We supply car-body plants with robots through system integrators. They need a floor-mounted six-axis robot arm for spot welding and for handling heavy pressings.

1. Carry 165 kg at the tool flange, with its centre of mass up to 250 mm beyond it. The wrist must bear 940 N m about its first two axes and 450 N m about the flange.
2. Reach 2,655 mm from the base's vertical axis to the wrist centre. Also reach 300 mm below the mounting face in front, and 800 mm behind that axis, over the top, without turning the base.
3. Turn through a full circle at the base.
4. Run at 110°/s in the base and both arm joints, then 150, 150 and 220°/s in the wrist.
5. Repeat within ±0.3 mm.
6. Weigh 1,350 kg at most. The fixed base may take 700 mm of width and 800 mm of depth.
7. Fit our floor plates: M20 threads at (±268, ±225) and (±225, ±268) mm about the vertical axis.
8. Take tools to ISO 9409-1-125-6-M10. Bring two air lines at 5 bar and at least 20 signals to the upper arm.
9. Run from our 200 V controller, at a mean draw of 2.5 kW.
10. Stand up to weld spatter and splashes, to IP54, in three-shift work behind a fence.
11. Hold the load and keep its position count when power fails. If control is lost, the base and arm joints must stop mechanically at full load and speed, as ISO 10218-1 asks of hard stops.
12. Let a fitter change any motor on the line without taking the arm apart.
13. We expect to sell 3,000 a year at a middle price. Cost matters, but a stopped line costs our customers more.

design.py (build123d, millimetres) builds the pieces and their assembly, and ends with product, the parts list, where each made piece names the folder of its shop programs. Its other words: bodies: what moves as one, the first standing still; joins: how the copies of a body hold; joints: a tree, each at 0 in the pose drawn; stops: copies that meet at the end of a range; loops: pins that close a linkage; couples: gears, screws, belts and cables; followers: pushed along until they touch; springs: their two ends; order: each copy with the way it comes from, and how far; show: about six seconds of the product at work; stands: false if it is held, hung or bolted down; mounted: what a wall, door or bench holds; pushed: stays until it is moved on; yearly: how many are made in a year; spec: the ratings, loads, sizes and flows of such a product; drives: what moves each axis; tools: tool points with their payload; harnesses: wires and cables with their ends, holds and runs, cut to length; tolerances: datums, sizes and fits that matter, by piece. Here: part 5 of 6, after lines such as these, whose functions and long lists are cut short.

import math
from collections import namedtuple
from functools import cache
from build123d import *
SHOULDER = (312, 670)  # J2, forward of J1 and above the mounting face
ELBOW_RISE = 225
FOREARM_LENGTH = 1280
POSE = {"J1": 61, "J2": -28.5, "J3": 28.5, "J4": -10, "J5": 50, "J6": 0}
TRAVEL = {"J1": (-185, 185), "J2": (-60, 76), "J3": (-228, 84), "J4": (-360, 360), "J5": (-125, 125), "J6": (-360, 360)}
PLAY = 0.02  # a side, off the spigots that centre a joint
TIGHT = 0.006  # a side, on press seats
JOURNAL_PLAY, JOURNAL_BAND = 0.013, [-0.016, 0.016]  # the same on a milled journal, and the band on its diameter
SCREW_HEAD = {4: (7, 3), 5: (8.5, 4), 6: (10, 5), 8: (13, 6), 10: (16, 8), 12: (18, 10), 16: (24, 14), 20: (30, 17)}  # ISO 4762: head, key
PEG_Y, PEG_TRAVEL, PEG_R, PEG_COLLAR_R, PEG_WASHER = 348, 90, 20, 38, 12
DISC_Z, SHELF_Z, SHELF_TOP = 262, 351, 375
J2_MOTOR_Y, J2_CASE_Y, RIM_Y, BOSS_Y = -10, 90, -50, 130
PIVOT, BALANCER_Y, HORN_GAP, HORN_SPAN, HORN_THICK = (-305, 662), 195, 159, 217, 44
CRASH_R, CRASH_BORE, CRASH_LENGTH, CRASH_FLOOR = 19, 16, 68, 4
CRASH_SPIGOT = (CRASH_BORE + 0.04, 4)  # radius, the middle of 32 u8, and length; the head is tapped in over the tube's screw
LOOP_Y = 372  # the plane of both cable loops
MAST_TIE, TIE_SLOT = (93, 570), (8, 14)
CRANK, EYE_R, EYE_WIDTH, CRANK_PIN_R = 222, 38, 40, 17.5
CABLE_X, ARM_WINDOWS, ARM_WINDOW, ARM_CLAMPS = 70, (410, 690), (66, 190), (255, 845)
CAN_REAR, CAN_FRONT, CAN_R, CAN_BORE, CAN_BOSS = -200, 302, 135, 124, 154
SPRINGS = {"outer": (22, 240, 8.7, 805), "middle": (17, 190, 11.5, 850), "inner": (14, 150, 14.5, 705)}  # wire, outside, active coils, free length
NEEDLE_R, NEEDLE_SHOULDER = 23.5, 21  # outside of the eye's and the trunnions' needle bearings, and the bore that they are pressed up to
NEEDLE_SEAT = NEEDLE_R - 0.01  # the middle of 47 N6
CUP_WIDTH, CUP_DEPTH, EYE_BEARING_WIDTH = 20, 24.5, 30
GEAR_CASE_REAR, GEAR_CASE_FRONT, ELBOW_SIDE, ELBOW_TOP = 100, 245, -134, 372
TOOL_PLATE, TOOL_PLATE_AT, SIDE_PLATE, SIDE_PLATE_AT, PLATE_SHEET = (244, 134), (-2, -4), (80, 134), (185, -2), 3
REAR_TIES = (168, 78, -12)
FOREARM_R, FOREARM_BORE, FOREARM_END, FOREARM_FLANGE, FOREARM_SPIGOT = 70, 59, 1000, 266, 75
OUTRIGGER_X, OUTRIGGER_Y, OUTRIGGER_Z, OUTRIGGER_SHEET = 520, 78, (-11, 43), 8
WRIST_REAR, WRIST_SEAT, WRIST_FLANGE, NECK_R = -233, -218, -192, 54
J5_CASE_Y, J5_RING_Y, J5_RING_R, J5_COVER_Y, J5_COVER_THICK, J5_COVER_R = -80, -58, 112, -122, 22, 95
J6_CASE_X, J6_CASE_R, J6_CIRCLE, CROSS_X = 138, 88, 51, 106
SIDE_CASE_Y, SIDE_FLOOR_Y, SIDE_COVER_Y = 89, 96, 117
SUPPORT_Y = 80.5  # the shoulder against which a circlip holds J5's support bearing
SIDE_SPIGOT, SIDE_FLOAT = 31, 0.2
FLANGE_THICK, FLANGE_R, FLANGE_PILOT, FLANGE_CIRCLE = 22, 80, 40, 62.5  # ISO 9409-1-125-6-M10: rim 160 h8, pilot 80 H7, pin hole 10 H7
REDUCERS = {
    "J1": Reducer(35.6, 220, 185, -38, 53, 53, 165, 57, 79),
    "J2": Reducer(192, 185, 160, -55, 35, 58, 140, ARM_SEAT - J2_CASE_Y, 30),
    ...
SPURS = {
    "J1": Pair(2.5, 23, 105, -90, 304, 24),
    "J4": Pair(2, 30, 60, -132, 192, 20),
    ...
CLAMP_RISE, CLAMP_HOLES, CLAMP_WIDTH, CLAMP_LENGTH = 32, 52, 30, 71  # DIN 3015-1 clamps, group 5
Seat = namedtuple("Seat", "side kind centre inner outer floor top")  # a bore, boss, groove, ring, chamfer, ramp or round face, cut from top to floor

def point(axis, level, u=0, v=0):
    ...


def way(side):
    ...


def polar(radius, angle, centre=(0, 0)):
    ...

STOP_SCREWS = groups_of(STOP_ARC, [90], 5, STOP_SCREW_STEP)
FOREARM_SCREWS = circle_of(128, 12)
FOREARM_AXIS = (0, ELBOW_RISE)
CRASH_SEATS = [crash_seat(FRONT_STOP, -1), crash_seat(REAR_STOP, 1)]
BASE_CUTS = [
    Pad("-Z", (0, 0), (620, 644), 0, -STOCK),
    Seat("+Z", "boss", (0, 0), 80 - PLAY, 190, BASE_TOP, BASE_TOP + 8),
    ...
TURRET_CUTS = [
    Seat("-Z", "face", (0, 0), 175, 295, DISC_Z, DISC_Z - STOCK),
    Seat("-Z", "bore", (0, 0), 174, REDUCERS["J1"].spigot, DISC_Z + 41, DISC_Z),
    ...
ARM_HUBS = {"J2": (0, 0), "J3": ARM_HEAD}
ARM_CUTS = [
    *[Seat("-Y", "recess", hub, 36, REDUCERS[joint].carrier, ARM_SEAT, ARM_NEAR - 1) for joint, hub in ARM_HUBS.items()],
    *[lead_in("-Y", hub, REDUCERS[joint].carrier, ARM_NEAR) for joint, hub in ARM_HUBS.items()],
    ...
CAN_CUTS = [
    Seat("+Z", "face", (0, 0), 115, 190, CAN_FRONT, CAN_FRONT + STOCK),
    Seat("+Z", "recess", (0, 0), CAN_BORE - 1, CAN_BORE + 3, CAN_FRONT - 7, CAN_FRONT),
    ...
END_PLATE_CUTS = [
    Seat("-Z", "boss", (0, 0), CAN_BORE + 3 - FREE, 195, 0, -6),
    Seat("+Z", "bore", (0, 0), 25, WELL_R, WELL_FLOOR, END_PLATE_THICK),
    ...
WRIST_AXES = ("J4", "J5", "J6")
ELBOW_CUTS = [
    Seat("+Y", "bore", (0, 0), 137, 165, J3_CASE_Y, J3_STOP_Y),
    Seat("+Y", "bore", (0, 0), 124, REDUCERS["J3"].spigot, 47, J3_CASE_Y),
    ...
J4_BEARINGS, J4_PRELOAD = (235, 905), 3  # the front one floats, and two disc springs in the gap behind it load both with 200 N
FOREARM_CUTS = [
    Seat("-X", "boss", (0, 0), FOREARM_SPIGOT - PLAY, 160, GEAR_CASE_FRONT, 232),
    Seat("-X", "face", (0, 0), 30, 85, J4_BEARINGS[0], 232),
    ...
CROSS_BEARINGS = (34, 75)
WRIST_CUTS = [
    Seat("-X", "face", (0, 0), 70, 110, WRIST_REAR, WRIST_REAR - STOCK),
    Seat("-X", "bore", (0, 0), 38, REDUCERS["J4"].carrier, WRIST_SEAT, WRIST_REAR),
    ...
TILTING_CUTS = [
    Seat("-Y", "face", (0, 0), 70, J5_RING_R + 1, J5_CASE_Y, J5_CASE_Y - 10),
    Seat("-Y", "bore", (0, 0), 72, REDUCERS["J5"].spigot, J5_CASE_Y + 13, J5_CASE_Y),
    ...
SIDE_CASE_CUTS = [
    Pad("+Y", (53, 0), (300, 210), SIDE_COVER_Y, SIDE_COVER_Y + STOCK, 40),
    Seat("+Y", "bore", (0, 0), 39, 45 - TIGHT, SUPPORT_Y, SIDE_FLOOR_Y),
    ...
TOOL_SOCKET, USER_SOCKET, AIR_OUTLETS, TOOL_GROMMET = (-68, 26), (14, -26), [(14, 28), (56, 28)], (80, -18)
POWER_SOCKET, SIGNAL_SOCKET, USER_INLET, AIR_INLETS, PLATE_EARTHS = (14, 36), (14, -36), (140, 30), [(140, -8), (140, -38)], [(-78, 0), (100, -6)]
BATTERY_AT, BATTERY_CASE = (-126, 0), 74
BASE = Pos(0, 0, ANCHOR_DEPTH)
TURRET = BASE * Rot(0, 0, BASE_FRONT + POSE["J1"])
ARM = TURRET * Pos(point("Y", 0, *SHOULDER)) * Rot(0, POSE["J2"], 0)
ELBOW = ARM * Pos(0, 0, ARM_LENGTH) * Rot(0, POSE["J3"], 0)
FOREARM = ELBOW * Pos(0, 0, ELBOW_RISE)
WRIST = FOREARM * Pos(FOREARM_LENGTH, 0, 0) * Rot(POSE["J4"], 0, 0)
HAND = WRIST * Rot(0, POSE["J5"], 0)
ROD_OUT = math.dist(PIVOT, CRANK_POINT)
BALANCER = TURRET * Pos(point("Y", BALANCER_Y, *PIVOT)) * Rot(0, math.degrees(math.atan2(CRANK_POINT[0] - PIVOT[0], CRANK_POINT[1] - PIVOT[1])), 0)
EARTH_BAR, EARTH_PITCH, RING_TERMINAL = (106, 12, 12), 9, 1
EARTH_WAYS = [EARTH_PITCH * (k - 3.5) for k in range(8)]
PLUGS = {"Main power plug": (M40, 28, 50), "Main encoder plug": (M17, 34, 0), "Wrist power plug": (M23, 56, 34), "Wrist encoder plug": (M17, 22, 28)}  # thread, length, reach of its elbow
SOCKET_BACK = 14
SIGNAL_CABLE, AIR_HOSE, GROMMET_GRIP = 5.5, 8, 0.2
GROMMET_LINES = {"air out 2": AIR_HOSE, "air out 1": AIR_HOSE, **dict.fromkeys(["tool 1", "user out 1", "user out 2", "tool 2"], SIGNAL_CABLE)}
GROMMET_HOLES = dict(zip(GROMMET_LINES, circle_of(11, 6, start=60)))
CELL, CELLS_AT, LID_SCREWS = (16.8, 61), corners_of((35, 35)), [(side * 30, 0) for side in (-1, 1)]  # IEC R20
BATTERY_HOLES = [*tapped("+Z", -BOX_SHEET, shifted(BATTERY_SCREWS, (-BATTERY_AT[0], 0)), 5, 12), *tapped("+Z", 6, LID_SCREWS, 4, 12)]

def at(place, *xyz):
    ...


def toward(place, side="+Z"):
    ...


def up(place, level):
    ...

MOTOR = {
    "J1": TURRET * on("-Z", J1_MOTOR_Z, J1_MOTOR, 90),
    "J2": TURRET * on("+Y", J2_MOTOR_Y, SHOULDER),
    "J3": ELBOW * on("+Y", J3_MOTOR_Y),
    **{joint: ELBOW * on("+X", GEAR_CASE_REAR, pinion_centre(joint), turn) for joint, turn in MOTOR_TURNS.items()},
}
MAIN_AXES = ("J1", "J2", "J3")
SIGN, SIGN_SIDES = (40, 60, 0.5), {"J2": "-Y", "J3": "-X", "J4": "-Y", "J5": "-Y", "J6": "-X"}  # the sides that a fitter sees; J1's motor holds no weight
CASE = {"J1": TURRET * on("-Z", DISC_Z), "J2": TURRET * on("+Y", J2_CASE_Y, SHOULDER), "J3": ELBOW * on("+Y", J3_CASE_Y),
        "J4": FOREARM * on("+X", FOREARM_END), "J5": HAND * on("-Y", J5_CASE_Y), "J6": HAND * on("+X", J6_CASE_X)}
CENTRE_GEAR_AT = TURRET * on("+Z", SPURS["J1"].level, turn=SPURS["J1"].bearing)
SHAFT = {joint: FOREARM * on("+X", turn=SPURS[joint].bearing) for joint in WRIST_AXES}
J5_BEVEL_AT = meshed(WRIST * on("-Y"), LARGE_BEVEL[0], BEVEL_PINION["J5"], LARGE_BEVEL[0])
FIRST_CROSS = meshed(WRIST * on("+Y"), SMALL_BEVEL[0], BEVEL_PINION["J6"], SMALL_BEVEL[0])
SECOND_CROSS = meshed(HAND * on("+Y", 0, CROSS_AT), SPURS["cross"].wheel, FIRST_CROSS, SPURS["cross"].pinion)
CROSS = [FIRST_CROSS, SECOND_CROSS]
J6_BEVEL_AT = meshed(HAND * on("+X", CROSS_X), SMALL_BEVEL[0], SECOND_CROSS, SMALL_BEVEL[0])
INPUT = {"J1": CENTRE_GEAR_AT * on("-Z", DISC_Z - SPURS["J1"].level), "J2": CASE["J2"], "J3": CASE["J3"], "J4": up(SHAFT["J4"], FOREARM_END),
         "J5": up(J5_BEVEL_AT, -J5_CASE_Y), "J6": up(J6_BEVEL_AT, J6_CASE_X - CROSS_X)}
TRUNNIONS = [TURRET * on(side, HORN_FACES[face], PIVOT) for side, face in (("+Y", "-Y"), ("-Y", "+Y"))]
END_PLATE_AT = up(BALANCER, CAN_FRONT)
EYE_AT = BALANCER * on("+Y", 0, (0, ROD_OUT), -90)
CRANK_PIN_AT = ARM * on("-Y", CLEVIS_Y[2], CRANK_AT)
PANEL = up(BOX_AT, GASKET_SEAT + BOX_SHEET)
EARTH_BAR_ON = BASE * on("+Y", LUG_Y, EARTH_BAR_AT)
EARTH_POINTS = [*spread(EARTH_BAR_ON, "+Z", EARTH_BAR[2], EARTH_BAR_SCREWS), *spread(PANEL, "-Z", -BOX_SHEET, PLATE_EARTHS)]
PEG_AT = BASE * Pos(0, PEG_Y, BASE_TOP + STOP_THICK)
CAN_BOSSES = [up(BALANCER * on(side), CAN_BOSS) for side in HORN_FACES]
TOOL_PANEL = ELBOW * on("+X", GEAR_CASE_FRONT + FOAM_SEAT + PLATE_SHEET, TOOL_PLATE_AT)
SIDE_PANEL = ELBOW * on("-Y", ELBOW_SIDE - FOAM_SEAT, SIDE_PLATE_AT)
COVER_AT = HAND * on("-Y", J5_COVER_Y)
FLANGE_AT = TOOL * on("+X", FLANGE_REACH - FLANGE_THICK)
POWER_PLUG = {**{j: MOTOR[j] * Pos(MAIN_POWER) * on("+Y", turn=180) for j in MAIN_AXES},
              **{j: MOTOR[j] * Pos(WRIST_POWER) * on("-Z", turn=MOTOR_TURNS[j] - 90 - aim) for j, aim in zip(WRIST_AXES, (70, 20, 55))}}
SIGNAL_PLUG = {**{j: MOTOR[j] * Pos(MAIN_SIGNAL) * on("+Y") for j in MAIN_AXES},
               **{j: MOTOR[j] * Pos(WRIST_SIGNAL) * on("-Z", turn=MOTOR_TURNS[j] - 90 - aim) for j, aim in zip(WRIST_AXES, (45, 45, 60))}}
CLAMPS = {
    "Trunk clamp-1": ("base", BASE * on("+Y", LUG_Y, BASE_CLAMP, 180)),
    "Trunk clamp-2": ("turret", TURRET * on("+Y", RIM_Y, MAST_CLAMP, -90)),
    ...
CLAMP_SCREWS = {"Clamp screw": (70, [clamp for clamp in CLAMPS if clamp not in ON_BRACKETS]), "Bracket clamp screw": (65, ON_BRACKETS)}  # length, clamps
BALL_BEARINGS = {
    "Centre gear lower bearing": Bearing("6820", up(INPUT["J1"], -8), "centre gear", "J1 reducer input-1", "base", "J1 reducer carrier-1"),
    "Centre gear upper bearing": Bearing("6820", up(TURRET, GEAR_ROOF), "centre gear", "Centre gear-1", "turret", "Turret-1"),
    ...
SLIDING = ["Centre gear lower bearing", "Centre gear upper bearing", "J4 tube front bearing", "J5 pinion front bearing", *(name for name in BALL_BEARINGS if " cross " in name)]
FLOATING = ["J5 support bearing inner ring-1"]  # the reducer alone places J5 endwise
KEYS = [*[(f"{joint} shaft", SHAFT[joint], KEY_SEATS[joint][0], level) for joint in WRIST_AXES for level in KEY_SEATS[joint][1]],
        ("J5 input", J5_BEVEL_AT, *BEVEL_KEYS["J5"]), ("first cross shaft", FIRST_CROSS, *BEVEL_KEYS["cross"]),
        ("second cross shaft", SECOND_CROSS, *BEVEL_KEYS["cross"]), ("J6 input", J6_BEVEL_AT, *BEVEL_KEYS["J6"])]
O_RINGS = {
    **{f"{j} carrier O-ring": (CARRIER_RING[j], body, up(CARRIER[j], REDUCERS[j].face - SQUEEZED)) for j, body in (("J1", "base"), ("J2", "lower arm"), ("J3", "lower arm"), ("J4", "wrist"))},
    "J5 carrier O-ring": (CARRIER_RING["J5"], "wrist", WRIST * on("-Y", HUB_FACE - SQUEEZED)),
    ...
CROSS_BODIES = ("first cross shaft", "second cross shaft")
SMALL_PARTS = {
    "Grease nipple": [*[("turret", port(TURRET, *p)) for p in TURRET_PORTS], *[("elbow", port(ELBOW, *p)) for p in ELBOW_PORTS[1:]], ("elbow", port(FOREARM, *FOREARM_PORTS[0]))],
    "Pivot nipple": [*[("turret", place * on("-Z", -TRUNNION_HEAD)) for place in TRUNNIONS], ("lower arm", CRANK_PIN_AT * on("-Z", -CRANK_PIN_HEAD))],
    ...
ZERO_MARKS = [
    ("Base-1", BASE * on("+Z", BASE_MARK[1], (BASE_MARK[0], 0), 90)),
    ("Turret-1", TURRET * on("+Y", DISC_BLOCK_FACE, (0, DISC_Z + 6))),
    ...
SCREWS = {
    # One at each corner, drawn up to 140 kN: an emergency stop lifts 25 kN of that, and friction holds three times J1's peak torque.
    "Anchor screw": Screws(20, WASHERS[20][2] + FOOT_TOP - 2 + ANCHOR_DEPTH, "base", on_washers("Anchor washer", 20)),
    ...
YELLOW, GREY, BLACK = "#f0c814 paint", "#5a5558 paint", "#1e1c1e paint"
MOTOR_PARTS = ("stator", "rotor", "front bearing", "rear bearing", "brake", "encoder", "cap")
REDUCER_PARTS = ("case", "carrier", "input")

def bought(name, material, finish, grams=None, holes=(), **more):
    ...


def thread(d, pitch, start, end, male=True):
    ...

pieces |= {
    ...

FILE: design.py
    "Motor sign": bought("self-adhesive aluminium warning sign {} x {} x {}, printed: before this motor comes off, secure the arm (J2, J3), take off or prop the tool (J4 to J6)".format(*SIGN), "aluminium", YELLOW),
    "Earth bar": bought("brass earth terminal bar, 8 ways to 16 mm2", "brass", "brass"),
    "Hose clamp foot": bought("two-part hose clamp, bore 18, on a riser", "aluminium", "aluminium"),
    "Hose clamp": bought("two-part hose clamp, bore 18, on a riser", "PP", "#1e7864 plastic"),
    "Power socket": bought("heavy-duty modular bulkhead connector size 24 B with gasket, 500 V: 9 crimp contacts of 40 A, 21 of 16 A and leading PE", "aluminium", "grey paint", 420),
    "Signal socket": bought("heavy-duty bulkhead connector size 16 B with gasket, 72 crimp contacts, 250 V 10 A", "aluminium", "grey paint", 260),
    "User inlet": bought("round panel connector, 17 pins, M25x1.5, with O-ring", "brass", "nickel", 60, threads=[thread(25, 1.5, 0, -SOCKET_BACK)]),
    "Tool socket": bought("round panel socket, 17 pins, M25x1.5", "brass", "nickel", 60, threads=[thread(25, 1.5, 0, -SOCKET_BACK)]),
    "Socket nut": bought("lock nut M25x1.5", "brass", "nickel", threads=[thread(25, 1.5, 0, 4, male=False)]),
    "Socket hood": bought("protective hood for an M23 socket", "PA6", "grey plastic", 60),
    "Air inlet": bought("bulkhead push-in fitting 8 mm, M16x1.5, with O-ring", "brass", "nickel", 40, threads=[thread(16, 1.5, 0, -SOCKET_BACK)]),
    "Air outlet": bought("bulkhead air coupling 8 mm, M16x1.5", "brass", "chrome", 55, threads=[thread(16, 1.5, 0, -SOCKET_BACK)]),
    "Air fitting nut": bought("lock nut M16x1.5", "brass", "nickel", threads=[thread(16, 1.5, 0, 4, male=False)]),
    "Grommet": bought("split multi-hole sealing grommet, IP54, 4 x 5.5 and 2 x 8, for a 38 hole in 3 mm", "rubber", "black rubber"),
    "Battery case": bought("gasketed panel battery holder 4 x D with lid, leads and 1 A fuse, 6 V", "ABS", "black plastic", 120, BATTERY_HOLES),
    "Battery lid": bought("gasketed panel battery holder 4 x D with lid, leads and 1 A fuse, 6 V", "ABS", "black plastic", 25),
    "Backup cell": bought("alkaline D cell LR20 for the encoders' backup", "steel", "steel", 140),
}


# ================================================================ Bodies and joints
def copies(name, count=None):
    return [f"{name}-{k + 1}" for k in range(count or len(SCREWS[name].places))]


def motor_copy(joint, part):
    return f"Main {part}-{joint[1]}" if joint in MAIN_AXES else f"Wrist {part}-{WRIST_AXES.index(joint) + 1}"


def reducer(joint):
    return [f"{joint} reducer {part}-1" for part in REDUCER_PARTS]


def rings(name):
    return [f"{name} inner ring-1", f"{name} outer ring-1"]


def cap_of(clamp):
    return clamp.replace("-", " cap-")


def screws_of(clamp):
    return [f"{name}-{2 * held.index(clamp) + k}" for name, (_, held) in CLAMP_SCREWS.items() if clamp in held for k in (1, 2)]


# The wrist is differential: J5's train also turns with J4, and J6's with J4 and J5. Each shaft turns in one piece, by the sum of its shares.
SHARES = {
    "J5 rotor with J4": motor_copy("J5", "motor front bearing"),
    "J6 rotor with J4": motor_copy("J6", "motor rear bearing"),
    "J6 rotor with J5": motor_copy("J6", "motor front bearing"),
    "J6 shaft with J5": "Needle bearing needles-1",
}
TOOL_NUTS = [*copies("Socket nut", 3)[1:], *copies("Air fitting nut", 4)[2:]]
BALANCER_SPRINGS = [f"{which.capitalize()} spring-1" for which in SPRINGS]
EYE_BEARING, TRUNNION_BEARINGS = ["Eye bearing-1", "Eye seal-1", "Eye shoulder seal-1"], [*copies("Trunnion bearing", 2), *copies("Trunnion seal", 2)]
bodies = {
    "base": ["Base-1", "Cable pipe-1", "Connector plate-1", "Connector gasket-1", "J1 stop plate-1", "Earth bar-1", "J1 reducer carrier-1"],
    "stop peg": ["J1 stop peg-1", "J1 buffer-1", "Peg washer-1"],
    "turret": ["Turret-1", "J1 dog-1", "Cable mast-1", "J1 reducer case-1", "J2 reducer case-1", "Cable pipe seal-1", *copies("Balancer trunnion", 2)],
    "lower arm": ["Lower arm-1", "Cable cover-1", "Balancer pin-1", "J2 reducer carrier-1", "J3 reducer carrier-1"],
    "elbow": ["Elbow housing-1", "Forearm-1", "Tool plate-1", "Side plate-1", "Tool plate gasket-1", "Side plate gasket-1", "Cable outrigger-1", "Upper tie bar-1", "Rear tie bar-1", "J3 reducer case-1", "J4 reducer case-1",
              *copies("Hose clamp", 2), *copies("Hose clamp foot", 2), *copies("Tool socket", 2), *copies("Air outlet", 2), *TOOL_NUTS, "Socket hood-1", "Grommet-1"],
    "wrist": ["Wrist body-1", "J4 reducer carrier-1", "J5 reducer carrier-1", "Cross bearing circlip-1"],
    "tilting housing": ["Tilting housing-1", "Wrist gear case-1", "Wrist gear cover-1", "Wrist cover-1", "J5 reducer case-1", "J6 reducer case-1", "Cross bearing circlip-2", "J5 support seal-1",
                        "J5 support circlip-1", "Gear cover gasket-1"],
    "flange": ["Tool flange-1", "Flange dowel-1", "J6 reducer carrier-1"],
    "balancer": ["Balancer can-1", "Balancer end plate-1", "Balancer cover-1", "Guide bush-1", *TRUNNION_BEARINGS, *BALANCER_SPRINGS],
    "balancer rod": ["Balancer rod-1", "Spring seat-1", "Rod nut-1", "Rod eye-1", *EYE_BEARING, "Eye lock pin-1"],
    "centre gear": ["Centre gear-1", "J1 reducer input-1"],
    "J4 shaft": ["J4 drive tube-1", "J4 wheel-1", "J4 tube circlip-1", "J5 bearing circlip-1", "J4 reducer input-1"],
    "J5 shaft": ["J5 drive tube-1", "J5 wheel-1", "J5 bevel pinion-1", "J5 pinion circlip-1", "J6 bearing circlip-1", "Needle bearing cup-1"],
    "J5 input": ["J5 bevel gear-1", "J5 reducer input-1"],
    "J6 shaft": ["J6 drive shaft-1", "J6 wheel-1", "J6 wheel circlip-1", "J6 bevel pinion-1", "Steady bush-1"],
    **{body: [f"{name}-{k}" for name in ("Cross bevel shaft", "Bearing spacer", "Cross gear", "Cross gear circlip")] for k, body in enumerate(CROSS_BODIES, 1)},
    "J6 input": ["J6 bevel gear-1", "J6 reducer input-1"],
    **{f"{j} rotor": [motor_copy(j, "motor rotor"), f"{j} reducer input-1" if j in ARM_HUBS else f"{j} pinion-1"] for j in MOTOR},
    **{share: [cage] for share, cage in SHARES.items()},
}
for joint in MOTOR:
    fixed = [motor_copy(joint, part) for part in (*(f"motor {part}" for part in MOTOR_PARTS if part != "rotor"), "power plug", "encoder plug")]
    bodies[SCREWS[f"{joint} motor screw"].body] += [*(copy for copy in fixed if copy not in SHARES.values()), f"Motor O-ring-{joint[1]}"]
for name, bearing in BALL_BEARINGS.items():
    for body, ring in zip((bearing.inner, bearing.outer), rings(name)):
        bodies[body].append(ring)
for k, (body, *_) in enumerate(KEYS):
    bodies[body].append(f"Parallel key-{k + 1}")
for name, (_, body, _) in O_RINGS.items():
    bodies[body].append(f"{name}-1")
for name, group in SCREWS.items():
    bodies[group.body] += copies(name)
for clamp, (body, _) in CLAMPS.items():
    bodies[body] += [clamp, cap_of(clamp), *screws_of(clamp)]
for name, row in SMALL_PARTS.items():
    for k, (body, _) in enumerate(row, 1):
        bodies[body].append(f"{name}-{k}")
for k, (holder, _) in enumerate(ZERO_MARKS, 1):
    next(members for members in bodies.values() if holder in members).append(f"Zero mark-{k}")

joins = [
    *[[ring, seat, "press"] for name, b in BALL_BEARINGS.items() for ring, seat in zip(rings(name), [b.shaft] if name in SLIDING else [b.shaft, b.housing]) if ring not in FLOATING],
    ["J4 wheel-1", "J4 drive tube-1", "press"],
    ["J5 wheel-1", "J5 drive tube-1", "press"],
    ["J6 wheel-1", "J6 drive shaft-1", "press"],
    *[[f"Cross gear-{k}", f"Cross bevel shaft-{k}", "press"] for k in (1, 2)],
    ["J6 bevel gear-1", "J6 reducer input-1", "press"],
    ["Steady bush-1", "J6 drive shaft-1", "glue"],
    ["Needle bearing cup-1", "J5 bevel pinion-1", "press"],
    *[[copy, "Rod eye-1", "press"] for copy in EYE_BEARING],
    ["Eye lock pin-1", "Rod eye-1", "press"],
    *[[copy, "Balancer can-1", "press"] for copy in TRUNNION_BEARINGS],
    ["J1 buffer-1", "J1 stop peg-1", "press"],
    *[[copy, seat, "press"] for copy in copies("Dog dowel", 2) for seat in ("Turret-1", "J1 dog-1")],
    *[[f"J2 crash head-{k}", f"J2 crash tube-{k}", "press"] for k in (1, 2)],
    *[[f"J2 buffer-{k}", f"J2 crash head-{k}", "glue"] for k in (1, 2)],
    ["J2 well lid-1", "J2 crash head-1", "glue"],
    *[[copy, "Elbow housing-1", "glue"] for copy in copies("J3 buffer", 2)],
    *[[f"Motor sign-{k}", motor_copy(joint, "motor stator"), "glue"] for k, joint in enumerate(SIGN_SIDES, 1)],
    ["Flange dowel-1", "J6 reducer carrier-1", "press"],
    *[[f"Zero mark-{k}", holder, "glue"] for k, (holder, _) in enumerate(ZERO_MARKS, 1)],
    ["Cable pipe seal-1", "Turret-1", "press"],
    ["J5 support seal-1", "Wrist gear case-1", "press"],
    ["Grommet-1", "Tool plate-1", "press"],
    ["Socket hood-1", "Tool socket-2", "press"],  # a coupling ring inside it holds it on the socket
]


def hinge(name, parent, moves, place, side="+Z"):
    travel = {"range": [limit - POSE[name] for limit in TRAVEL[name]]} if name in TRAVEL else {}
    return {"name": name, "type": "hinge", "on": parent, "moves": moves, "at": at(place), "axis": toward(place, side), **travel}


def rod_out(j2):
    return math.dist(PIVOT, polar(CRANK, 180 - j2, SHOULDER)) - ROD_OUT


SPINNING = {  # body: what it turns on, place
    "centre gear": ("turret", CENTRE_GEAR_AT),
    "J4 shaft": ("elbow", up(SHAFT["J4"], J4_BEARINGS[0])),
    "J5 shaft": ("wrist", up(SHAFT["J5"], FOREARM_LENGTH + WRIST_FLANGE)),
    "J6 shaft with J5": ("wrist", up(SHAFT["J6"], FOREARM_LENGTH - 100)),
    "J6 shaft": ("J6 shaft with J5", up(SHAFT["J6"], FOREARM_LENGTH - 100)),
    "J5 input": ("tilting housing", INPUT["J5"]),
    "first cross shaft": ("tilting housing", up(FIRST_CROSS, CROSS_BEARINGS[1])),
    "second cross shaft": ("tilting housing", up(SECOND_CROSS, CROSS_BEARINGS[1])),
    "J6 input": ("tilting housing", INPUT["J6"]),
    **{f"{j} rotor": (SCREWS[f"{j} motor screw"].body, MOTOR[j]) for j in (*MAIN_AXES, "J4")},
    "J5 rotor with J4": ("elbow", MOTOR["J5"]),
    "J5 rotor": ("J5 rotor with J4", MOTOR["J5"]),
    "J6 rotor with J4": ("elbow", MOTOR["J6"]),
    "J6 rotor with J5": ("J6 rotor with J4", MOTOR["J6"]),
    "J6 rotor": ("J6 rotor with J5", MOTOR["J6"]),
}
joints = [
    hinge("J1", "base", "turret", up(TURRET, DISC_Z)),
    hinge("J2", "turret", "lower arm", CASE["J2"]),
    hinge("J3", "lower arm", "elbow", CASE["J3"]),
    hinge("J4", "elbow", "wrist", CASE["J4"]),
    hinge("J5", "wrist", "tilting housing", HAND, "+Y"),
    hinge("J6", "tilting housing", "flange", up(FLANGE_AT, FLANGE_THICK)),
    hinge("balancer swing", "turret", "balancer", BALANCER, "+Y"),
    {"name": "J1 stop", "type": "slide", "on": "base", "moves": "stop peg", "at": at(PEG_AT), "axis": toward(BASE, "+X"), "range": [-PEG_TRAVEL, PEG_TRAVEL]},
    {"name": "balancer stroke", "type": "slide", "on": "balancer", "moves": "balancer rod", "at": at(END_PLATE_AT), "axis": toward(BALANCER), "range": [math.floor(rod_out(0)), math.ceil(rod_out(TRAVEL["J2"][1]))]},
    *[hinge(body, parent, body, place) for body, (parent, place) in SPINNING.items()],
]

def through_reducer(joint, follows, sign=1):
    return {"follows": follows, "drive": joint, "ratio": sign * REDUCERS[joint].ratio, "between": [f"{joint} reducer input-1", f"{joint} reducer carrier-1"], "unit": True}


def geared(follows, drive, ratio, *between):
    return {"follows": follows, "drive": drive, "ratio": ratio, "between": list(between)}


def spur_stage(joint, follows, drive):
    return geared(follows, drive, -SPURS[joint].wheel / SPURS[joint].pinion, f"{joint} pinion-1", f"{joint} wheel-1")


couples = [
    through_reducer("J1", "centre gear", -1),
    through_reducer("J2", "J2 rotor"),
    through_reducer("J3", "J3 rotor", -1),
    through_reducer("J4", "J4 shaft"),
    through_reducer("J5", "J5 input"),
    through_reducer("J6", "J6 input"),
    geared("J1 rotor", "centre gear", SPURS["J1"].wheel / SPURS["J1"].pinion, "J1 pinion-1", "Centre gear-1"),
    geared("J5 shaft", "J5 input", 1 - 1 / REDUCERS["J5"].ratio, "J5 bevel pinion-1", "J5 bevel gear-1"),  # J5's reducer turns its case
    geared("second cross shaft", "J6 input", -1, "Cross bevel shaft-2", "J6 bevel gear-1"),
    geared("first cross shaft", "second cross shaft", -1, "Cross gear-1", "Cross gear-2"),
    geared("J6 shaft", "first cross shaft", 1, "J6 bevel pinion-1", "Cross bevel shaft-1"),
    geared("J6 shaft with J5", "J5", 1, "J6 bevel pinion-1", "Cross bevel shaft-1"),
    *[spur_stage(j, f"{j} rotor", f"{j} shaft") for j in WRIST_AXES],
    spur_stage("J5", "J5 rotor with J4", "J4"),
    spur_stage("J6", "J6 rotor with J4", "J4"),
    spur_stage("J6", "J6 rotor with J5", "J6 shaft with J5"),
]


# ================================================================ Order of assembly
def put(what, place=None, side="+Z", travel=150):
    return {"put": [what] if isinstance(what, str) else what, **({"from": toward(place, side), "travel": travel} if place is not None else {})}


def screwed(name, which=slice(None)):
    return put(copies(name)[which], SCREWS[name].places[which][0], travel=SCREWS[name].length + 10)


def built_aside(name, steps, place, side="+Z", travel=300):
    return [{"group": name, "steps": steps}, put("@" + name, place, side, travel)]


def keyed(number):
    return put(f"Parallel key-{number}", KEYS[number - 1][1], "+X", 8)


def bearing_on(name, side="+Z", travel=150):
    return put(rings(name), BALL_BEARINGS[name].place, side, travel)


def closed(clamp):
    return [put(cap_of(clamp), CLAMPS[clamp][1], travel=60), put(screws_of(clamp), CLAMPS[clamp][1], travel=80)]


def one_by_one(name, body=None):
    return [put(f"{name}-{k}", place, travel=20) for k, (holder, place) in enumerate(SMALL_PARTS[name], 1) if body in (None, holder)]


def j2_stop_on(number, *lids):
    place = TURRET * CRASH_SEATS[number - 1].location
    head = [put(f"J2 crash head-{number}"), put(f"J2 buffer-{number}", place, travel=20), *(put(lid, place, "-Z", 20) for lid in lids)]
    return [put(f"J2 crash tube-{number}", place, travel=80), put(f"Crash tube screw with thread lock-{number}", place, travel=90), *built_aside(f"crash head {number}", head, place, travel=20)]


def reducer_in(joint):
    steps = [put(reducer(joint)), put(f"{joint} case O-ring-1", CASE[joint], "-Z", 80)]
    return [*built_aside(f"{joint} reducer", steps, CASE[joint], travel=150), screwed(f"{joint} case screw")]


def motor_on(joint):
    steps = [put([motor_copy(joint, f"motor {part}") for part in MOTOR_PARTS]), put(f"Motor O-ring-{joint[1]}", MOTOR[joint])]
    if joint not in ARM_HUBS:
        steps += [put(f"{joint} pinion-1", MOTOR[joint]), screwed(f"{joint} draw bolt")]
    return [*built_aside(f"{joint} motor", steps, MOTOR[joint], "-Z", 180), screwed(f"{joint} motor screw")]


def cross_shaft_in(number, name):
    place = CROSS[number - 1]
    steps = [put(f"Cross bevel shaft-{number}"), put(f"Cross shim-{number}", place), bearing_on(f"{name} head bearing"), put(f"Bearing spacer-{number}", place), bearing_on(f"{name} tail bearing"), keyed(7 + number)]
    return [*built_aside(f"{name} shaft", steps, place), put(f"Cross bearing circlip-{number}", place)]


wrist_steps = [
    put("Wrist body-1"),
    *built_aside("bevel pinions", [
        put("J5 bevel pinion-1"),
        bearing_on("J5 pinion front bearing", travel=200),
        put(["Needle bearing cup-1", "Needle bearing needles-1"], WRIST, "+X"),
        bearing_on("J6 pinion front bearing", "-Z"),
        put("J6 pinion shim-1", WRIST, "+X"),
        put("J6 bevel pinion-1", WRIST, "+X", 200),
    ], WRIST, "-X"),
    put("J5 pinion shim-1", WRIST, "-X"),
    bearing_on("J5 pinion rear bearing"),
    put("J5 pinion shim-2", WRIST, "-X"),
    put("J5 pinion circlip-1", WRIST, "-X"),
    *cross_shaft_in(1, "First cross"),
    *built_aside("J5 gear", [put("J5 bevel gear-1"), put("J5 gear shim-1", J5_BEVEL_AT), bearing_on("J5 gear bearing"), keyed(7)], J5_BEVEL_AT),
    put("J5 carrier O-ring-1", J5_BEVEL_AT),
    *built_aside("tilting housing", [
        put("Tilting housing-1"),
        *cross_shaft_in(2, "Second cross"),
        put(reducer("J5"), CASE["J5"]),
        screwed("J5 case screw"),
    ], CASE["J5"]),
    screwed("J5 carrier screw"),
    put("Wrist cover O-ring-1", COVER_AT),
    put("Wrist cover-1", COVER_AT),
    screwed("Wrist cover screw"),
    *one_by_one("Grease plug", "tilting housing"),
    *built_aside("gear case", [put("Wrist gear case-1"), put("J5 support seal-1", HAND, "-Y"), bearing_on("J5 support bearing"), put("J5 support circlip-1", HAND, "+Y"), put("Gear case O-ring-1", HAND, "-Y", 20)], HAND, "+Y"),
    screwed("Gear case screw"),
    put("Cross gear-1", HAND, "+Y"),
    put("Cross gear-2", HAND, "+Y"),
    put(copies("Cross shim", 4)[2:], HAND, "+Y"),
    put(copies("Cross gear circlip", 2), HAND, "+Y"),
    put("Gear cover gasket-1", HAND, "+Y"),
    put("Wrist gear cover-1", HAND, "+Y"),
    screwed("Gear cover screw"),
    *built_aside("J6 reducer", [put("J6 bevel gear-1"), put("J6 gear shim-1", J6_BEVEL_AT), keyed(10), put(reducer("J6"), CASE["J6"]), put("J6 case O-ring-1", CASE["J6"], "-Z", 40)], CASE["J6"]),
    screwed("J6 case screw"),
    put("Flange dowel-1", FLANGE_AT),
    put("Tool flange-1", FLANGE_AT),
    screwed("J6 carrier screw"),
]
# Each shaft stands on its front end while its rear bearing is pressed home by both rings; its wheel then goes on hot.
forearm_steps = [
    put("Forearm-1"),
    put("J4 drive tube-1", FOREARM, "-X", 800),
    bearing_on("J4 tube rear bearing", "-Z"),
    keyed(1),
    put("J4 wheel-1", FOREARM, "-X"),
    *[put(copy, FOREARM, "+X") for copy in copies("Preload spring", 2)],
    bearing_on("J4 tube front bearing"),
    put("J4 tube circlip-1", FOREARM, "+X"),
    {"put": ["Parallel key-2"], "path": [[5 * v for v in toward(SHAFT["J4"], "+X")], [60 * v for v in toward(SHAFT["J4"])]]},
    *reducer_in("J4"),
    *built_aside("J5 tube", [put("J5 drive tube-1"), keyed(4)], FOREARM, "-X", 920),
    bearing_on("J5 tube bearing", "-Z"),
    put("J5 bearing circlip-1", FOREARM, "-X"),
    keyed(3),
    put("J5 wheel-1", FOREARM, "-X"),
    *built_aside("J6 shaft", [put("J6 drive shaft-1"), put("Steady bush-1", FOREARM, "+X", 520)], FOREARM, "-X", 1000),
    bearing_on("J6 shaft bearing", "-Z"),
    put("J6 bearing circlip-1", FOREARM, "-X"),
    keyed(5),
    put("J6 wheel-1", FOREARM, "-X"),
    put("J6 wheel circlip-1", FOREARM, "-X"),
    keyed(6),
]
balancer_steps = [
    put("Balancer rod-1"),
    put("Spring seat-1", BALANCER, "-Z"),
    put("Rod nut-1", BALANCER, "-Z"),
    put(BALANCER_SPRINGS, BALANCER, travel=540),
    # A press holds the end plate down on the springs until the eye is screwed on and pinned.
    *built_aside("end plate", [put("Balancer end plate-1"), put("Guide bush-1", BALANCER), screwed("Guide bush screw"), *one_by_one("Bush nipple")], BALANCER),
    *built_aside("rod eye", [put("Rod eye-1"), put("Eye bearing-1", EYE_AT), put("Eye seal-1", EYE_AT), put("Eye shoulder seal-1", EYE_AT, "-Z")], BALANCER),
    put("Eye lock pin-1", EYE_AT, travel=50),
    put("Balancer can-1", BALANCER, "-Z", 520),
    screwed("End plate screw"),
    *[put(copy, place) for copy, place in zip(TRUNNION_BEARINGS, 2 * CAN_BOSSES)],
]
order = [
    put("Base-1"),
    *one_by_one("Base plug"),
    *one_by_one("Outlet plug"),
    put(copies("Anchor washer", 4), BASE, travel=20),
    screwed("Anchor screw"),
    put("Earth bar-1", PANEL, travel=180),
    put(copies("Earth washer", 2), PANEL, travel=180),
    screwed("Earth bar screw"),
    *built_aside("J1 stop", [put("J1 stop plate-1"), put("J1 stop peg-1", BASE), put("J1 buffer-1", BASE), put("Peg washer-1", BASE, "-Z"), screwed("Peg screw")], BASE),
    put(copies("Stop plate washer", len(STOP_SCREWS)), BASE, travel=20),
    screwed("Stop plate screw"),
    *built_aside("cable pipe", [put("Cable pipe-1"), put("Cable pipe O-ring-1", BASE, "-Z", 20)], BASE),
    screwed("Cable pipe screw"),
    put("J1 carrier O-ring-1", BASE, travel=280),
    put(reducer("J1")[:2], BASE, travel=280),
    screwed("J1 carrier screw"),
    *built_aside("centre gear", [put("J1 reducer input-1"), bearing_on("Centre gear lower bearing"), put("Centre gear-1", BASE), screwed("Centre gear screw"), bearing_on("Centre gear upper bearing")], BASE),
    put("J1 case O-ring-1", BASE, travel=220),
    *built_aside("turret", [put("Turret-1"), put("Cable pipe seal-1", TURRET, "-Z"), put("J1 dog-1", TURRET, "-Z"), screwed("Dog screw"), put(copies("Dog dowel", 2), TURRET, "-Z", 40)], BASE),
    screwed("J1 case screw"),
    *j2_stop_on(1, "J2 well lid-1"),
    *j2_stop_on(2),
    *one_by_one("Grease nipple", "turret"),
    *one_by_one("Drain plug"),
    put("Cable mast-1", TURRET, "-Y"),
    screwed("Mast screw"),
    *reducer_in("J2"),
    put("J2 carrier O-ring-1", CASE["J2"]),
    {"put": ["Lower arm-1"], "path": [[12 * v for v in toward(CASE["J2"])], [600 * v for v in toward(ARM)]]},
    screwed("J2 carrier screw"),
    *motor_on("J1"),
    *motor_on("J2"),
    *built_aside("elbow", [put("Elbow housing-1"), put(copies("J3 buffer", 2), ELBOW, "+Y", 50), *reducer_in("J3"), put("J3 carrier O-ring-1", CASE["J3"])], ELBOW, "-Y"),
    screwed("J3 carrier screw"),
    *one_by_one("Grease plug", "lower arm"),
    *motor_on("J3"),
    put("Forearm O-ring-1", FOREARM, "+X"),
    *built_aside("forearm", forearm_steps, FOREARM, "+X"),
    put(copies("Forearm washer", len(FOREARM_SCREWS)), FOREARM, "+X", 40),
    screwed("Forearm screw"),
    put("J4 carrier O-ring-1", CASE["J4"]),
    *built_aside("wrist", wrist_steps, CASE["J4"]),
    screwed("J4 carrier screw", slice(4)),
    screwed("J4 carrier screw", slice(4, 8)),
    *[step for joint in WRIST_AXES for step in motor_on(joint)],
    *one_by_one("Motor sign"),
    *one_by_one("Grease nipple", "elbow"),
    *one_by_one("Grease plug", "elbow"),
    put("Cable outrigger-1", FOREARM, "+Y"),
    screwed("Outrigger screw"),
    put("Upper tie bar-1", ELBOW, travel=60),
    screwed("Upper bar screw"),
    put("Rear tie bar-1", ELBOW, "-X", 100),
    screwed("Rear bar screw"),
    *[put(clamp, place, travel=60) for clamp, (_, place) in CLAMPS.items()],
    *[put([f"Hose clamp foot-{k}", f"Hose clamp-{k}"], FOREARM) for k in (1, 2)],
    screwed("Hose clamp screw"),
    *[put(motor_copy(joint, part), places[joint], travel=25) for joint in MOTOR for part, places in (("power plug", POWER_PLUG), ("encoder plug", SIGNAL_PLUG))],
    # The harness is laid in the open clamps; its plugs pass the cable pipe one by one.
    *[step for clamp in CLAMPS for step in closed(clamp)],
    put("Cable cover-1", ARM, "+Y", 60),
    screwed("Cable cover screw"),
    *built_aside("balancer", balancer_steps, BALANCER, "-Z", 600),
    *[step for k, place in enumerate(TRUNNIONS) for step in (put(f"Balancer trunnion-{k + 1}", place, "-Z", 100), screwed("Trunnion screw", slice(4 * k, 4 * k + 4)))],
    # Two M12 jacking screws push the spring seat forward until the eye lines up with the crank. Once it is pinned they come out, and the cover goes on.
    put("Balancer pin-1", CRANK_PIN_AT, "-Z", 110),
    screwed("Balancer pin screw"),
    *one_by_one("Pivot nipple"),
    put("Balancer cover-1", BALANCER, "-Z"),
    screwed("Balancer cover screw"),
    put("Tool plate gasket-1", TOOL_PANEL),
    *built_aside("tool plate", [put("Tool plate-1"), put([*copies("Tool socket", 2), *copies("Air outlet", 2)], TOOL_PANEL), put(TOOL_NUTS, TOOL_PANEL, "-Z"), put("Grommet-1", TOOL_PANEL)], TOOL_PANEL),
    screwed("Tool plate screw"),
    put("Socket hood-1", TOOL_PANEL),
    put("Side plate gasket-1", SIDE_PANEL),
    put("Side plate-1", SIDE_PANEL),
    screwed("Side plate screw"),
    put("Connector gasket-1", PANEL),
    *built_aside("connector plate", [
        put("Connector plate-1"),
        put(copies("Earth washer", 4)[2:], PANEL, "-Z"),
        screwed("Earth screw"),
        put(["Power socket-1", "Signal socket-1"], PANEL),
        screwed("Socket screw"),
        put(copies("Socket screw nut", 8), PANEL, "-Z", 20),
        put(["User inlet-1", *copies("Air inlet", 2)], PANEL),
        put(["Socket nut-1", *copies("Air fitting nut", 2)], PANEL, "-Z"),
        put("Battery case-1", PANEL, "-Z"),
        screwed("Battery case screw"),
    ], PANEL),
    screwed("Connector plate screw"),
    put(copies("Backup cell", 4), PANEL),
    put("Battery lid-1", PANEL),
    screwed("Battery lid screw"),
    screwed("Tool screw"),
    # The marks are bonded on while the mastering fixture holds each axis at zero.
    *[put(f"Zero mark-{k}", place, travel=10) for k, (_, place) in enumerate(ZERO_MARKS, 1)],
]

# ================================================================ Wiring
# The controller stands in a cabinet of its own; its stop circuit opens the servo contactor and drops the brakes. It feeds the connector plate with:
#   200 V three-phase from six servo amplifiers, 33 A to each of J1 to J3 and 14 A to each of J4 to J6 (up to 75 and 30 A for a second), and 90 V DC, 0.5 A, from six brake outputs: power socket, motor wires;
#   protective earth through the power socket's leading contact to the earth bar in the base, and from there to the plate and to each motor;
#   5 V, 0.3 A, and a serial line to each encoder, and 24 V, 1 A, with ten signals to the tool: signal socket, encoder and tool cables.
# Four D cells give the encoders 6 V while the controller is off. Two user cables and two air hoses run to the elbow.
# Each signal cable's screen has a pin at both ends; at a motor this is pin 8, the encoder's frame. In the base all ten are bonded to the connector plate by a screw of their own.
def plug_end(joint, part, holder, place, kind):
    copy = motor_copy(joint, part)
    _, length, elbow = PLUGS[copy[:-2]]
    return {"on": motor_copy(joint, holder), "drawn": copy, "by": kind, "at": at(place, 0, elbow, length), "out": toward(place, "+Y" if elbow else "+Z"), "keyed": "label and length"}


def panel_end(copy, panel, centre, kind, back=SOCKET_BACK, **more):
    return {"on": copy, "by": kind, "at": at(panel, *centre, -back), "out": toward(panel, "-Z"), "row": toward(panel, "+X"), "fitted_in_place": True, **more}


def breakout(link, where, along):
    return {"at": at(link, *where), "along": toward(link, Vector(along).normalized())}


def run(start, length, end, link=BASE, *points, cover=None):
    return {"via": [start, length, *(at(link, *p) for p in points), end], **({"cover": cover} if cover else {})}


def socket_end(copy, centre, pins, amps):
    return panel_end("Connector plate-1", PANEL, centre, f"heavy-duty {pins}", drawn=copy, amps=amps)


def bar_end(ways):
    return {"on": "Earth bar-1", "by": "ferrule", "at": at(EARTH_BAR_ON, sum(ways) / len(ways), EARTH_BAR[1] / 2, EARTH_BAR[2] / 2), "out": toward(BASE, "-Z"), "row": toward(BASE, "+X"), "pitch": EARTH_PITCH}


def earth_end(number, side="+Y"):
    place = EARTH_POINTS[1 + number]
    return {"on": f"Earth screw-{number}", "by": "ring M6", "at": at(place, 0, way(side).Y * SCREW_HEAD[6][0] / 2, 3), "out": toward(place, side), "row": toward(place)}


def tied(bar, where, along):
    return {"tie": f"{bar}-1", **breakout(ELBOW, where, along)}


def signal_cable(start, first_pin, screen_pin, end, cores):
    return {"kind": f"{len(cores)}x0.25 PTFE screened twisted-pair torsion robot cable", "d": SIGNAL_CABLE, "from": start, "to": end,
            "cores": [*([net, str(first_pin + k), str(1 + k), colour, amps] for k, (net, colour, amps) in enumerate(cores)), ["screen", str(screen_pin), str(len(cores) + 1), "screen"]]}


def motor_wires(joint):
    """Loose single cores, which bear twice the twist that J1 gives them."""
    section, amps = (10, 33) if joint in MAIN_AXES else (2.5, 14)
    cores = [*((phase, section, "black", amps) for phase in "UVW"), ("brake+", 0.5, "red", 0.5), ("brake-", 0.5, "blue", 0.5)]
    live = [[f"{joint} {net}", f"power.{5 * int(joint[1]) - 5 + k}", f"{joint} power.{k}", f"{size} mm2 PTFE flex 600 V {colour}", load] for k, (net, size, colour, load) in enumerate(cores, 1)]
    return [*live, ["PE", f"motor earths.{joint[1]}", f"{joint} power.6", f"{section} mm2 PTFE flex 600 V green-yellow"]]


def encoder_cable(joint):
    cores = [("+6V", "pink", 0.01), ("0V", "black 0.5 mm2", 0.3), ("+5V", "red 0.5 mm2", 0.3), *((f"{joint} {line}", "white", 0.02) for line in ("SD+", "SD-", "REQ+", "REQ-"))]
    return signal_cable("signal", 7 * int(joint[1]) - 6, SCREEN_PINS["signal"][int(joint[1]) - 1], f"{joint} encoder", cores)


SCREEN_PINS = {"signal": range(55, 63), "user in": (13, 14)}
TOOL_CORES = [("+24V", "brown", 1), ("0V tool", "blue", 1), *((f"tool {k + 1}", "white", 0.2) for k in range(10))]
USER_CORES = [(f"user {k + 1}", "white", 0.5) for k in range(12)]
harness_ends = {
    "power": socket_end("Power socket-1", POWER_SOCKET, 31, 40),
    "signal": socket_end("Signal socket-1", SIGNAL_SOCKET, 72, 10),
    "motor earths": bar_end(EARTH_WAYS[2:]),
    "earth feed": bar_end(EARTH_WAYS[:2]),
    "plate earth": earth_end(1),
    "signal screens": earth_end(2),
    "user in screens": earth_end(2, "-Y"),
    "user in": panel_end("User inlet-1", PANEL, USER_INLET, "solder", pitch=1.4),
    "battery": panel_end("Battery case-1", PANEL, BATTERY_AT, "lead", CELL[1] - 2),
    **{f"{name} {k}": panel_end(f"Tool socket-{number}", TOOL_PANEL, (u, v + rise), "solder", pitch=1.4)
       for number, name, (u, v) in ((1, "tool", TOOL_SOCKET), (2, "user out", USER_SOCKET)) for k, rise in ((1, 4), (2, -4))},
    **{f"air in {k + 1}": panel_end(f"Air inlet-{k + 1}", PANEL, p, "fitting") for k, p in enumerate(AIR_INLETS)},
    **{f"air out {k + 1}": panel_end(f"Air outlet-{k + 1}", TOOL_PANEL, p, "fitting") for k, p in enumerate(AIR_OUTLETS)},
    **{f"{j} power": plug_end(j, "power plug", "motor stator", POWER_PLUG[j], "M40 6" if j in MAIN_AXES else "M23 6") for j in MOTOR},
    **{f"{j} encoder": plug_end(j, "encoder plug", "motor cap", SIGNAL_PLUG[j], "M17 8") for j in MOTOR},
}
CLAMP_HOLDS = ("base", "mast", "shelf", "turret", "arm foot", "arm head", "outrigger", "elbow")
harness_holds = {
    **{name: {"by": copy, "after": cap_of(copy), "at": at(place, 0, 0, CLAMP_RISE), "along": toward(place, "+X")} for name, (copy, (_, place)) in zip(CLAMP_HOLDS, CLAMPS.items())},
    **{f"{line} seal": {"by": "Grommet-1", "at": at(TOOL_PANEL * Pos(*TOOL_GROMMET), *p, -PLATE_SHEET / 2), "along": toward(TOOL_PANEL, "-Z")} for line, p in GROMMET_HOLES.items()},
    "J1 fork": breakout(TURRET, (-150, -160, 520), (0, 0, 1)),
    "mast tie": {"tie": "Cable mast-1", **breakout(TURRET, (MAST_TIE[0], RIM_Y + 8, MAST_TIE[1]), (0, 0, -1))},
    "J2 fork": breakout(TURRET, (200, -80, 515), (1, 0, 0)),
    **{name: tied("Cable outrigger", (OUTRIGGER_X - 16, y, ELBOW_RISE + sum(OUTRIGGER_Z) / 2), (0, -1, 0)) for name, y in (("outrigger tie", 305), ("tool fork", 205))},
    "conduit end": breakout(ELBOW, (325, 80, -6), (-2, 0, -1)),
    "upper tie": tied("Upper tie bar", (30, 120, 349), (-1, 0, 0)),
    "wrist fork": tied("Upper tie bar", (-80, 120, 349), (-1, 0, 0)),
    "J4 fork": tied("Rear tie bar", (-159, 12, 258), (0, 0, -1)),
    **{f"rear tie {k}": tied("Rear tie bar", (-158, 12, z), (0, 0, -1)) for k, z in enumerate(REAR_TIES, 1)},
    "J3 fork": tied("Rear tie bar", (-126, 12, -119), (9, 0, -16)),
    "J3 tape": {"by": "tape", "on": motor_copy("J3", "power plug"), **breakout(ELBOW, (-23.5, -181, -150), (0, -1, 0))},
}
harness_runs = [
    run("power", 195, "base", cover="ties"),
    run("signal", 210, "base", cover="ties"),
    run("motor earths", 115, "base", cover="ties"),
    run("power", 215, "earth feed"),
    run("plate earth", 210, "earth feed"),
    run("signal screens", 110, "signal", cover="sleeve"),
    run("user in screens", 60, "user in"),
    run("battery", 195, "signal", cover="sleeve"),
    *[run(end, length, "base") for end, length in (("user in", 285), ("air in 1", 290), ("air in 2", 286))],
    # 540 of the trunk lie along J1, which twists them 340 degrees a metre; the signal cables bear 360.
    run("base", 930, "mast", BASE, (-128, 160, 58), (-146, 108, 50), (-118, 58, 40), (-52, 24, 34), (-8, 4, 70), (0, 0, 130), (0, 0, 440), cover="grey sleeve"),
    run("mast", 620, "J1 fork", TURRET, (-14, -28, 705), (-60, -44, 722), (-125, -46, 660), (-160, -48, 490), (-160, -105, 425), cover="sleeve"),
    run("J1 fork", 92, "J1 power", cover="sleeve"),
    run("J1 fork", 295, "J1 encoder", TURRET, (-176, -160, 610), (-176, -160, 690), (-125, -160, 730)),
    run("mast", 275, "mast tie", TURRET, (14, -24, 700), (52, -32, 716), (92, -36, 670), cover="sleeve"),
    run("mast tie", 245, "J2 fork", TURRET, (92, -44, 505), (104, -62, 478), (146, -80, 492), cover="sleeve"),
    run("J2 fork", 160, "J2 power", TURRET, (285, -102, 522), cover="sleeve"),
    run("J2 fork", 315, "J2 encoder", TURRET, (258, -130, 495), (295, -225, 488), (312, -272, 530)),
    run("mast", 555, "shelf", TURRET, (10, -10, 696), (42, 14, 711), (72, 38, 690), (76, 42, 620), (72, 105, 530), (62, 160, 440), cover="grey sleeve"),
    run("shelf", 175, "turret", TURRET, (48, 345, 412), cover="grey sleeve"),
    run("turret", 680, "arm foot", TURRET, (260, LOOP_Y, 480), (335, LOOP_Y, 640), (310, LOOP_Y, 810), cover="grey sleeve"),
    run("arm foot", 640, "arm head", ARM, *[(CABLE_X, y, z) for y, z in ((350, 360), (300, 470), (288, 550), (300, 630), (350, 740))], cover="grey sleeve"),
    run("arm head", 760, "outrigger", ELBOW, (95, LOOP_Y, -60), (95, LOOP_Y, 50), (195, LOOP_Y, 150), cover="grey sleeve"),
    run("outrigger", 295, "outrigger tie", ELBOW, (325, 374, 270), (400, 376, 268), (480, 362, 246), cover="grey sleeve"),
    run("outrigger tie", 101, "tool fork", cover="grey sleeve"),
    run("tool fork", 400, "conduit end", ELBOW, (490, 135, 228), (418, 110, 182), (386, 100, 90), cover="grey conduit 29"),
    *[run("conduit end", length, f"{line} seal") for line, length in zip(GROMMET_LINES, (81, 81, 83, 85, 85, 82))],
    run("tool 1 seal", 240, "tool 1", ELBOW, (195, 50, -16), (170, 0, 4), (187, -52, 22)),
    run("tool 2 seal", 270, "tool 2", ELBOW, (190, 66, -18), (160, 2, -4), (182, -54, 12)),
    run("user out 1 seal", 150, "user out 1", ELBOW, (208, 70, -30), (180, 42, -28), (205, 13, -26)),
    run("user out 2 seal", 175, "user out 2", ELBOW, (205, 80, -36), (176, 46, -40), (205, 13, -35)),
    run("air out 1 seal", 160, "air out 1", ELBOW, (208, 68, -10), (184, 44, 6), (208, 16, 21)),
    run("air out 2 seal", 235, "air out 2", ELBOW, (212, 84, -14), (188, 70, 8), (212, 54, 28)),
    run("tool fork", 450, "elbow", ELBOW, (492, 140, 252), (430, 112, 292), (330, 106, 345), (240, 104, 362), cover="grey sleeve"),
    run("elbow", 136, "upper tie", cover="sleeve"),
    run("upper tie", 111, "wrist fork", cover="sleeve"),
    run("wrist fork", 180, "J6 power", ELBOW, (-152, 122, 318), (-168, 108, 265), cover="sleeve"),
    run("wrist fork", 135, "J6 encoder", ELBOW, (-152, 106, 322)),
    run("wrist fork", 165, "J5 power", ELBOW, (-152, 88, 340), cover="sleeve"),
    run("wrist fork", 230, "J5 encoder", ELBOW, (-150, 85, 355), (-172, 5, 340)),
    run("wrist fork", 225, "J4 fork", ELBOW, (-145, 95, 352), (-160, 34, 325), cover="sleeve"),
    run("J4 fork", 75, "J4 power", cover="sleeve"),
    run("J4 fork", 105, "J4 encoder"),
    run("J4 fork", 91, "rear tie 1", cover="sleeve"),
    run("rear tie 1", 91, "rear tie 2", cover="sleeve"),
    run("rear tie 2", 91, "rear tie 3", cover="sleeve"),
    run("rear tie 3", 117, "J3 fork", ELBOW, (-157, 12, -62), cover="sleeve"),
    run("J3 fork", 230, "J3 power", ELBOW, (-80, -4, -165), (-15, -62, -156), cover="sleeve"),
    run("J3 fork", 270, "J3 tape", ELBOW, (-92, -14, -168), (-40, -80, -160)),
    run("J3 tape", 125, "J3 encoder", ELBOW, (-10, -240, -136)),
]
harnesses = [{
    "name": "Arm",
    "after": motor_copy("J6", "encoder plug"),
    "ends": harness_ends,
    "holds": harness_holds,
    "runs": harness_runs,
    "wires": [
        *[wire for joint in MOTOR for wire in motor_wires(joint)],
        ["PE", "power.31", "earth feed.2", "10 mm2 PTFE flex 600 V green-yellow"],
        ["PE", "plate earth.1", "earth feed.1", "6 mm2 PTFE flex 600 V green-yellow"],
        *[["screen", f"{socket}.{pin}", f"{socket} screens.1", "AWG24 green"] for socket, pins in SCREEN_PINS.items() for pin in pins],
        *[[net, f"battery.{pole}", f"signal.{7 * k + pole}", f"AWG24 {colour}", 0.01] for k in range(len(MOTOR)) for pole, net, colour in ((1, "+6V", "red"), (2, "0V", "black"))],
    ],
    "cables": [
        *map(encoder_cable, MOTOR),
        *[signal_cable("signal", 43 + 6 * k, SCREEN_PINS["signal"][6 + k], f"tool {k + 1}", TOOL_CORES[6 * k:6 * k + 6]) for k in (0, 1)],
        *[signal_cable("user in", 1 + 6 * k, SCREEN_PINS["user in"][k], f"user out {k + 1}", USER_CORES[6 * k:6 * k + 6]) for k in (0, 1)],
        *[{"kind": "PU hose 8x5", "d": AIR_HOSE, "from": f"air in {k}", "to": f"air out {k}"} for k in (1, 2)],
    ],
}]


def pose(*angles):
    return {joint: angle - POSE[joint] for joint, angle in zip(POSE, angles)}


def fits(cuts, **more):
    """Every bore or spigot with a lead-in is a fit; the bearings' seats are drawn at the middle of their band."""
    seats = [cut for cut in cuts if isinstance(cut, Seat) and cut.kind in ("chamfer", "ramp")]
    return [{"at": list(point(s.side, s.floor, *polar(s.inner, 0, s.centre)) - way(s.side) / 2), "size": (("H7", "JS7"), ("h7", JOURNAL_BAND))[s.outer < s.inner][s.inner != round(s.inner, 2)], **more} for s in seats]


def datums(side, face, depth, radius, centre=(0, 0), aside=8):
    """A casting's mounting face, and the register that centres it."""
    return [list(point(side, face, *polar(radius + aside, 180, centre))), list(point(side, face + depth, *polar(radius, 180, centre)))]


FITTED = {"Base": BASE_CUTS, "Lower arm": ARM_CUTS, "Balancer end plate": END_PLATE_CUTS}
# In these the bores set the gears' centres: a pair's backlash is gone when they close by 0.22.
GEAR_HOUSINGS = {
    "Turret": (TURRET_CUTS, datums("Z", DISC_Z, 10, REDUCERS["J1"].spigot)),
    "Elbow housing": (ELBOW_CUTS, datums("X", GEAR_CASE_FRONT, -5, FOREARM_SPIGOT, FOREARM_AXIS, 25)),
    "Forearm": (FOREARM_CUTS, datums("X", GEAR_CASE_FRONT, -5, FOREARM_SPIGOT - PLAY)),
    "Wrist body": (WRIST_CUTS, datums("X", WRIST_SEAT, -5, REDUCERS["J4"].carrier, aside=-15)),
    "Tilting housing": (TILTING_CUTS, datums("Y", J5_CASE_Y, 5, REDUCERS["J5"].spigot)),
}

tolerances = {
    **{name: {"general": "ISO 2768-mK", "features": fits(cuts)} for name, cuts in FITTED.items()},
    **{name: {"general": "ISO 2768-mK", "datums": frame, "features": fits(cuts, position=0.11)} for name, (cuts, frame) in GEAR_HOUSINGS.items()},
    "Wrist gear case": {"general": "ISO 2768-mK", "datums": [[CROSS_X + 45, SIDE_CASE_Y, 0], [TIGHT - 45, SUPPORT_Y + 5, 0]], "features": [
        *fits(SIDE_CASE_CUTS, position=0.05),
        {"at": [45 - TIGHT, SUPPORT_Y + 5, 0], "size": "JS7"},
        {"at": [CROSS_X + SIDE_SPIGOT + SIDE_FLOAT, SIDE_CASE_Y + 0.7, 0], "size": "H8", "position": 0.05},
    ]},
    # JS6 about the needle bearings' seats, as they are drawn, is 47 N6.
    "Balancer can": {"general": "ISO 2768-mK", "features": [*fits(CAN_CUTS), *({"at": [NEEDLE_SEAT, side * (CAN_BOSS - CUP_DEPTH / 2), 0], "size": "JS6"} for side in (-1, 1))]},
    "Rod eye": {"general": "ISO 2768-mK", "features": [{"at": [NEEDLE_SEAT, 0, 0], "size": "JS6"}, {"at": [NEEDLE_SHOULDER, 0, 2 - EYE_WIDTH / 2], "size": "H7"}]},
    "Tool flange": {"general": "ISO 2768-mK", "datums": datums("Z", 0, -2, REDUCERS["J6"].carrier, aside=-30), "features": [
        {"at": [REDUCERS["J6"].carrier, 0, -2], "size": "H7"},
        {"at": [FLANGE_PILOT, 0, FLANGE_THICK - 4], "size": "H7", "position": 0.05},
        {"at": [FLANGE_R, 0, FLANGE_THICK - 4], "size": "h8", "position": 0.05},
        {"at": [0, FLANGE_CIRCLE, FLANGE_THICK - 4], "size": "H7", "position": 0.1},
    ]},
    # The tube's wall sets the force at which it folds.
    "J2 crash tube": {"general": "ISO 2768-mK", "features": [{"at": [CRASH_BORE, 0, CRASH_LENGTH / 2], "size": "H8"}, {"at": [CRASH_R, 0, CRASH_LENGTH / 2], "size": "h9"}]},
    "J2 crash head": {"general": "ISO 2768-mK", "features": [{"at": [CRASH_SPIGOT[0], 0, -CRASH_SPIGOT[1] / 2], "size": "js8"}]},
    "together": [["Turret", "J1 dog"]],
}
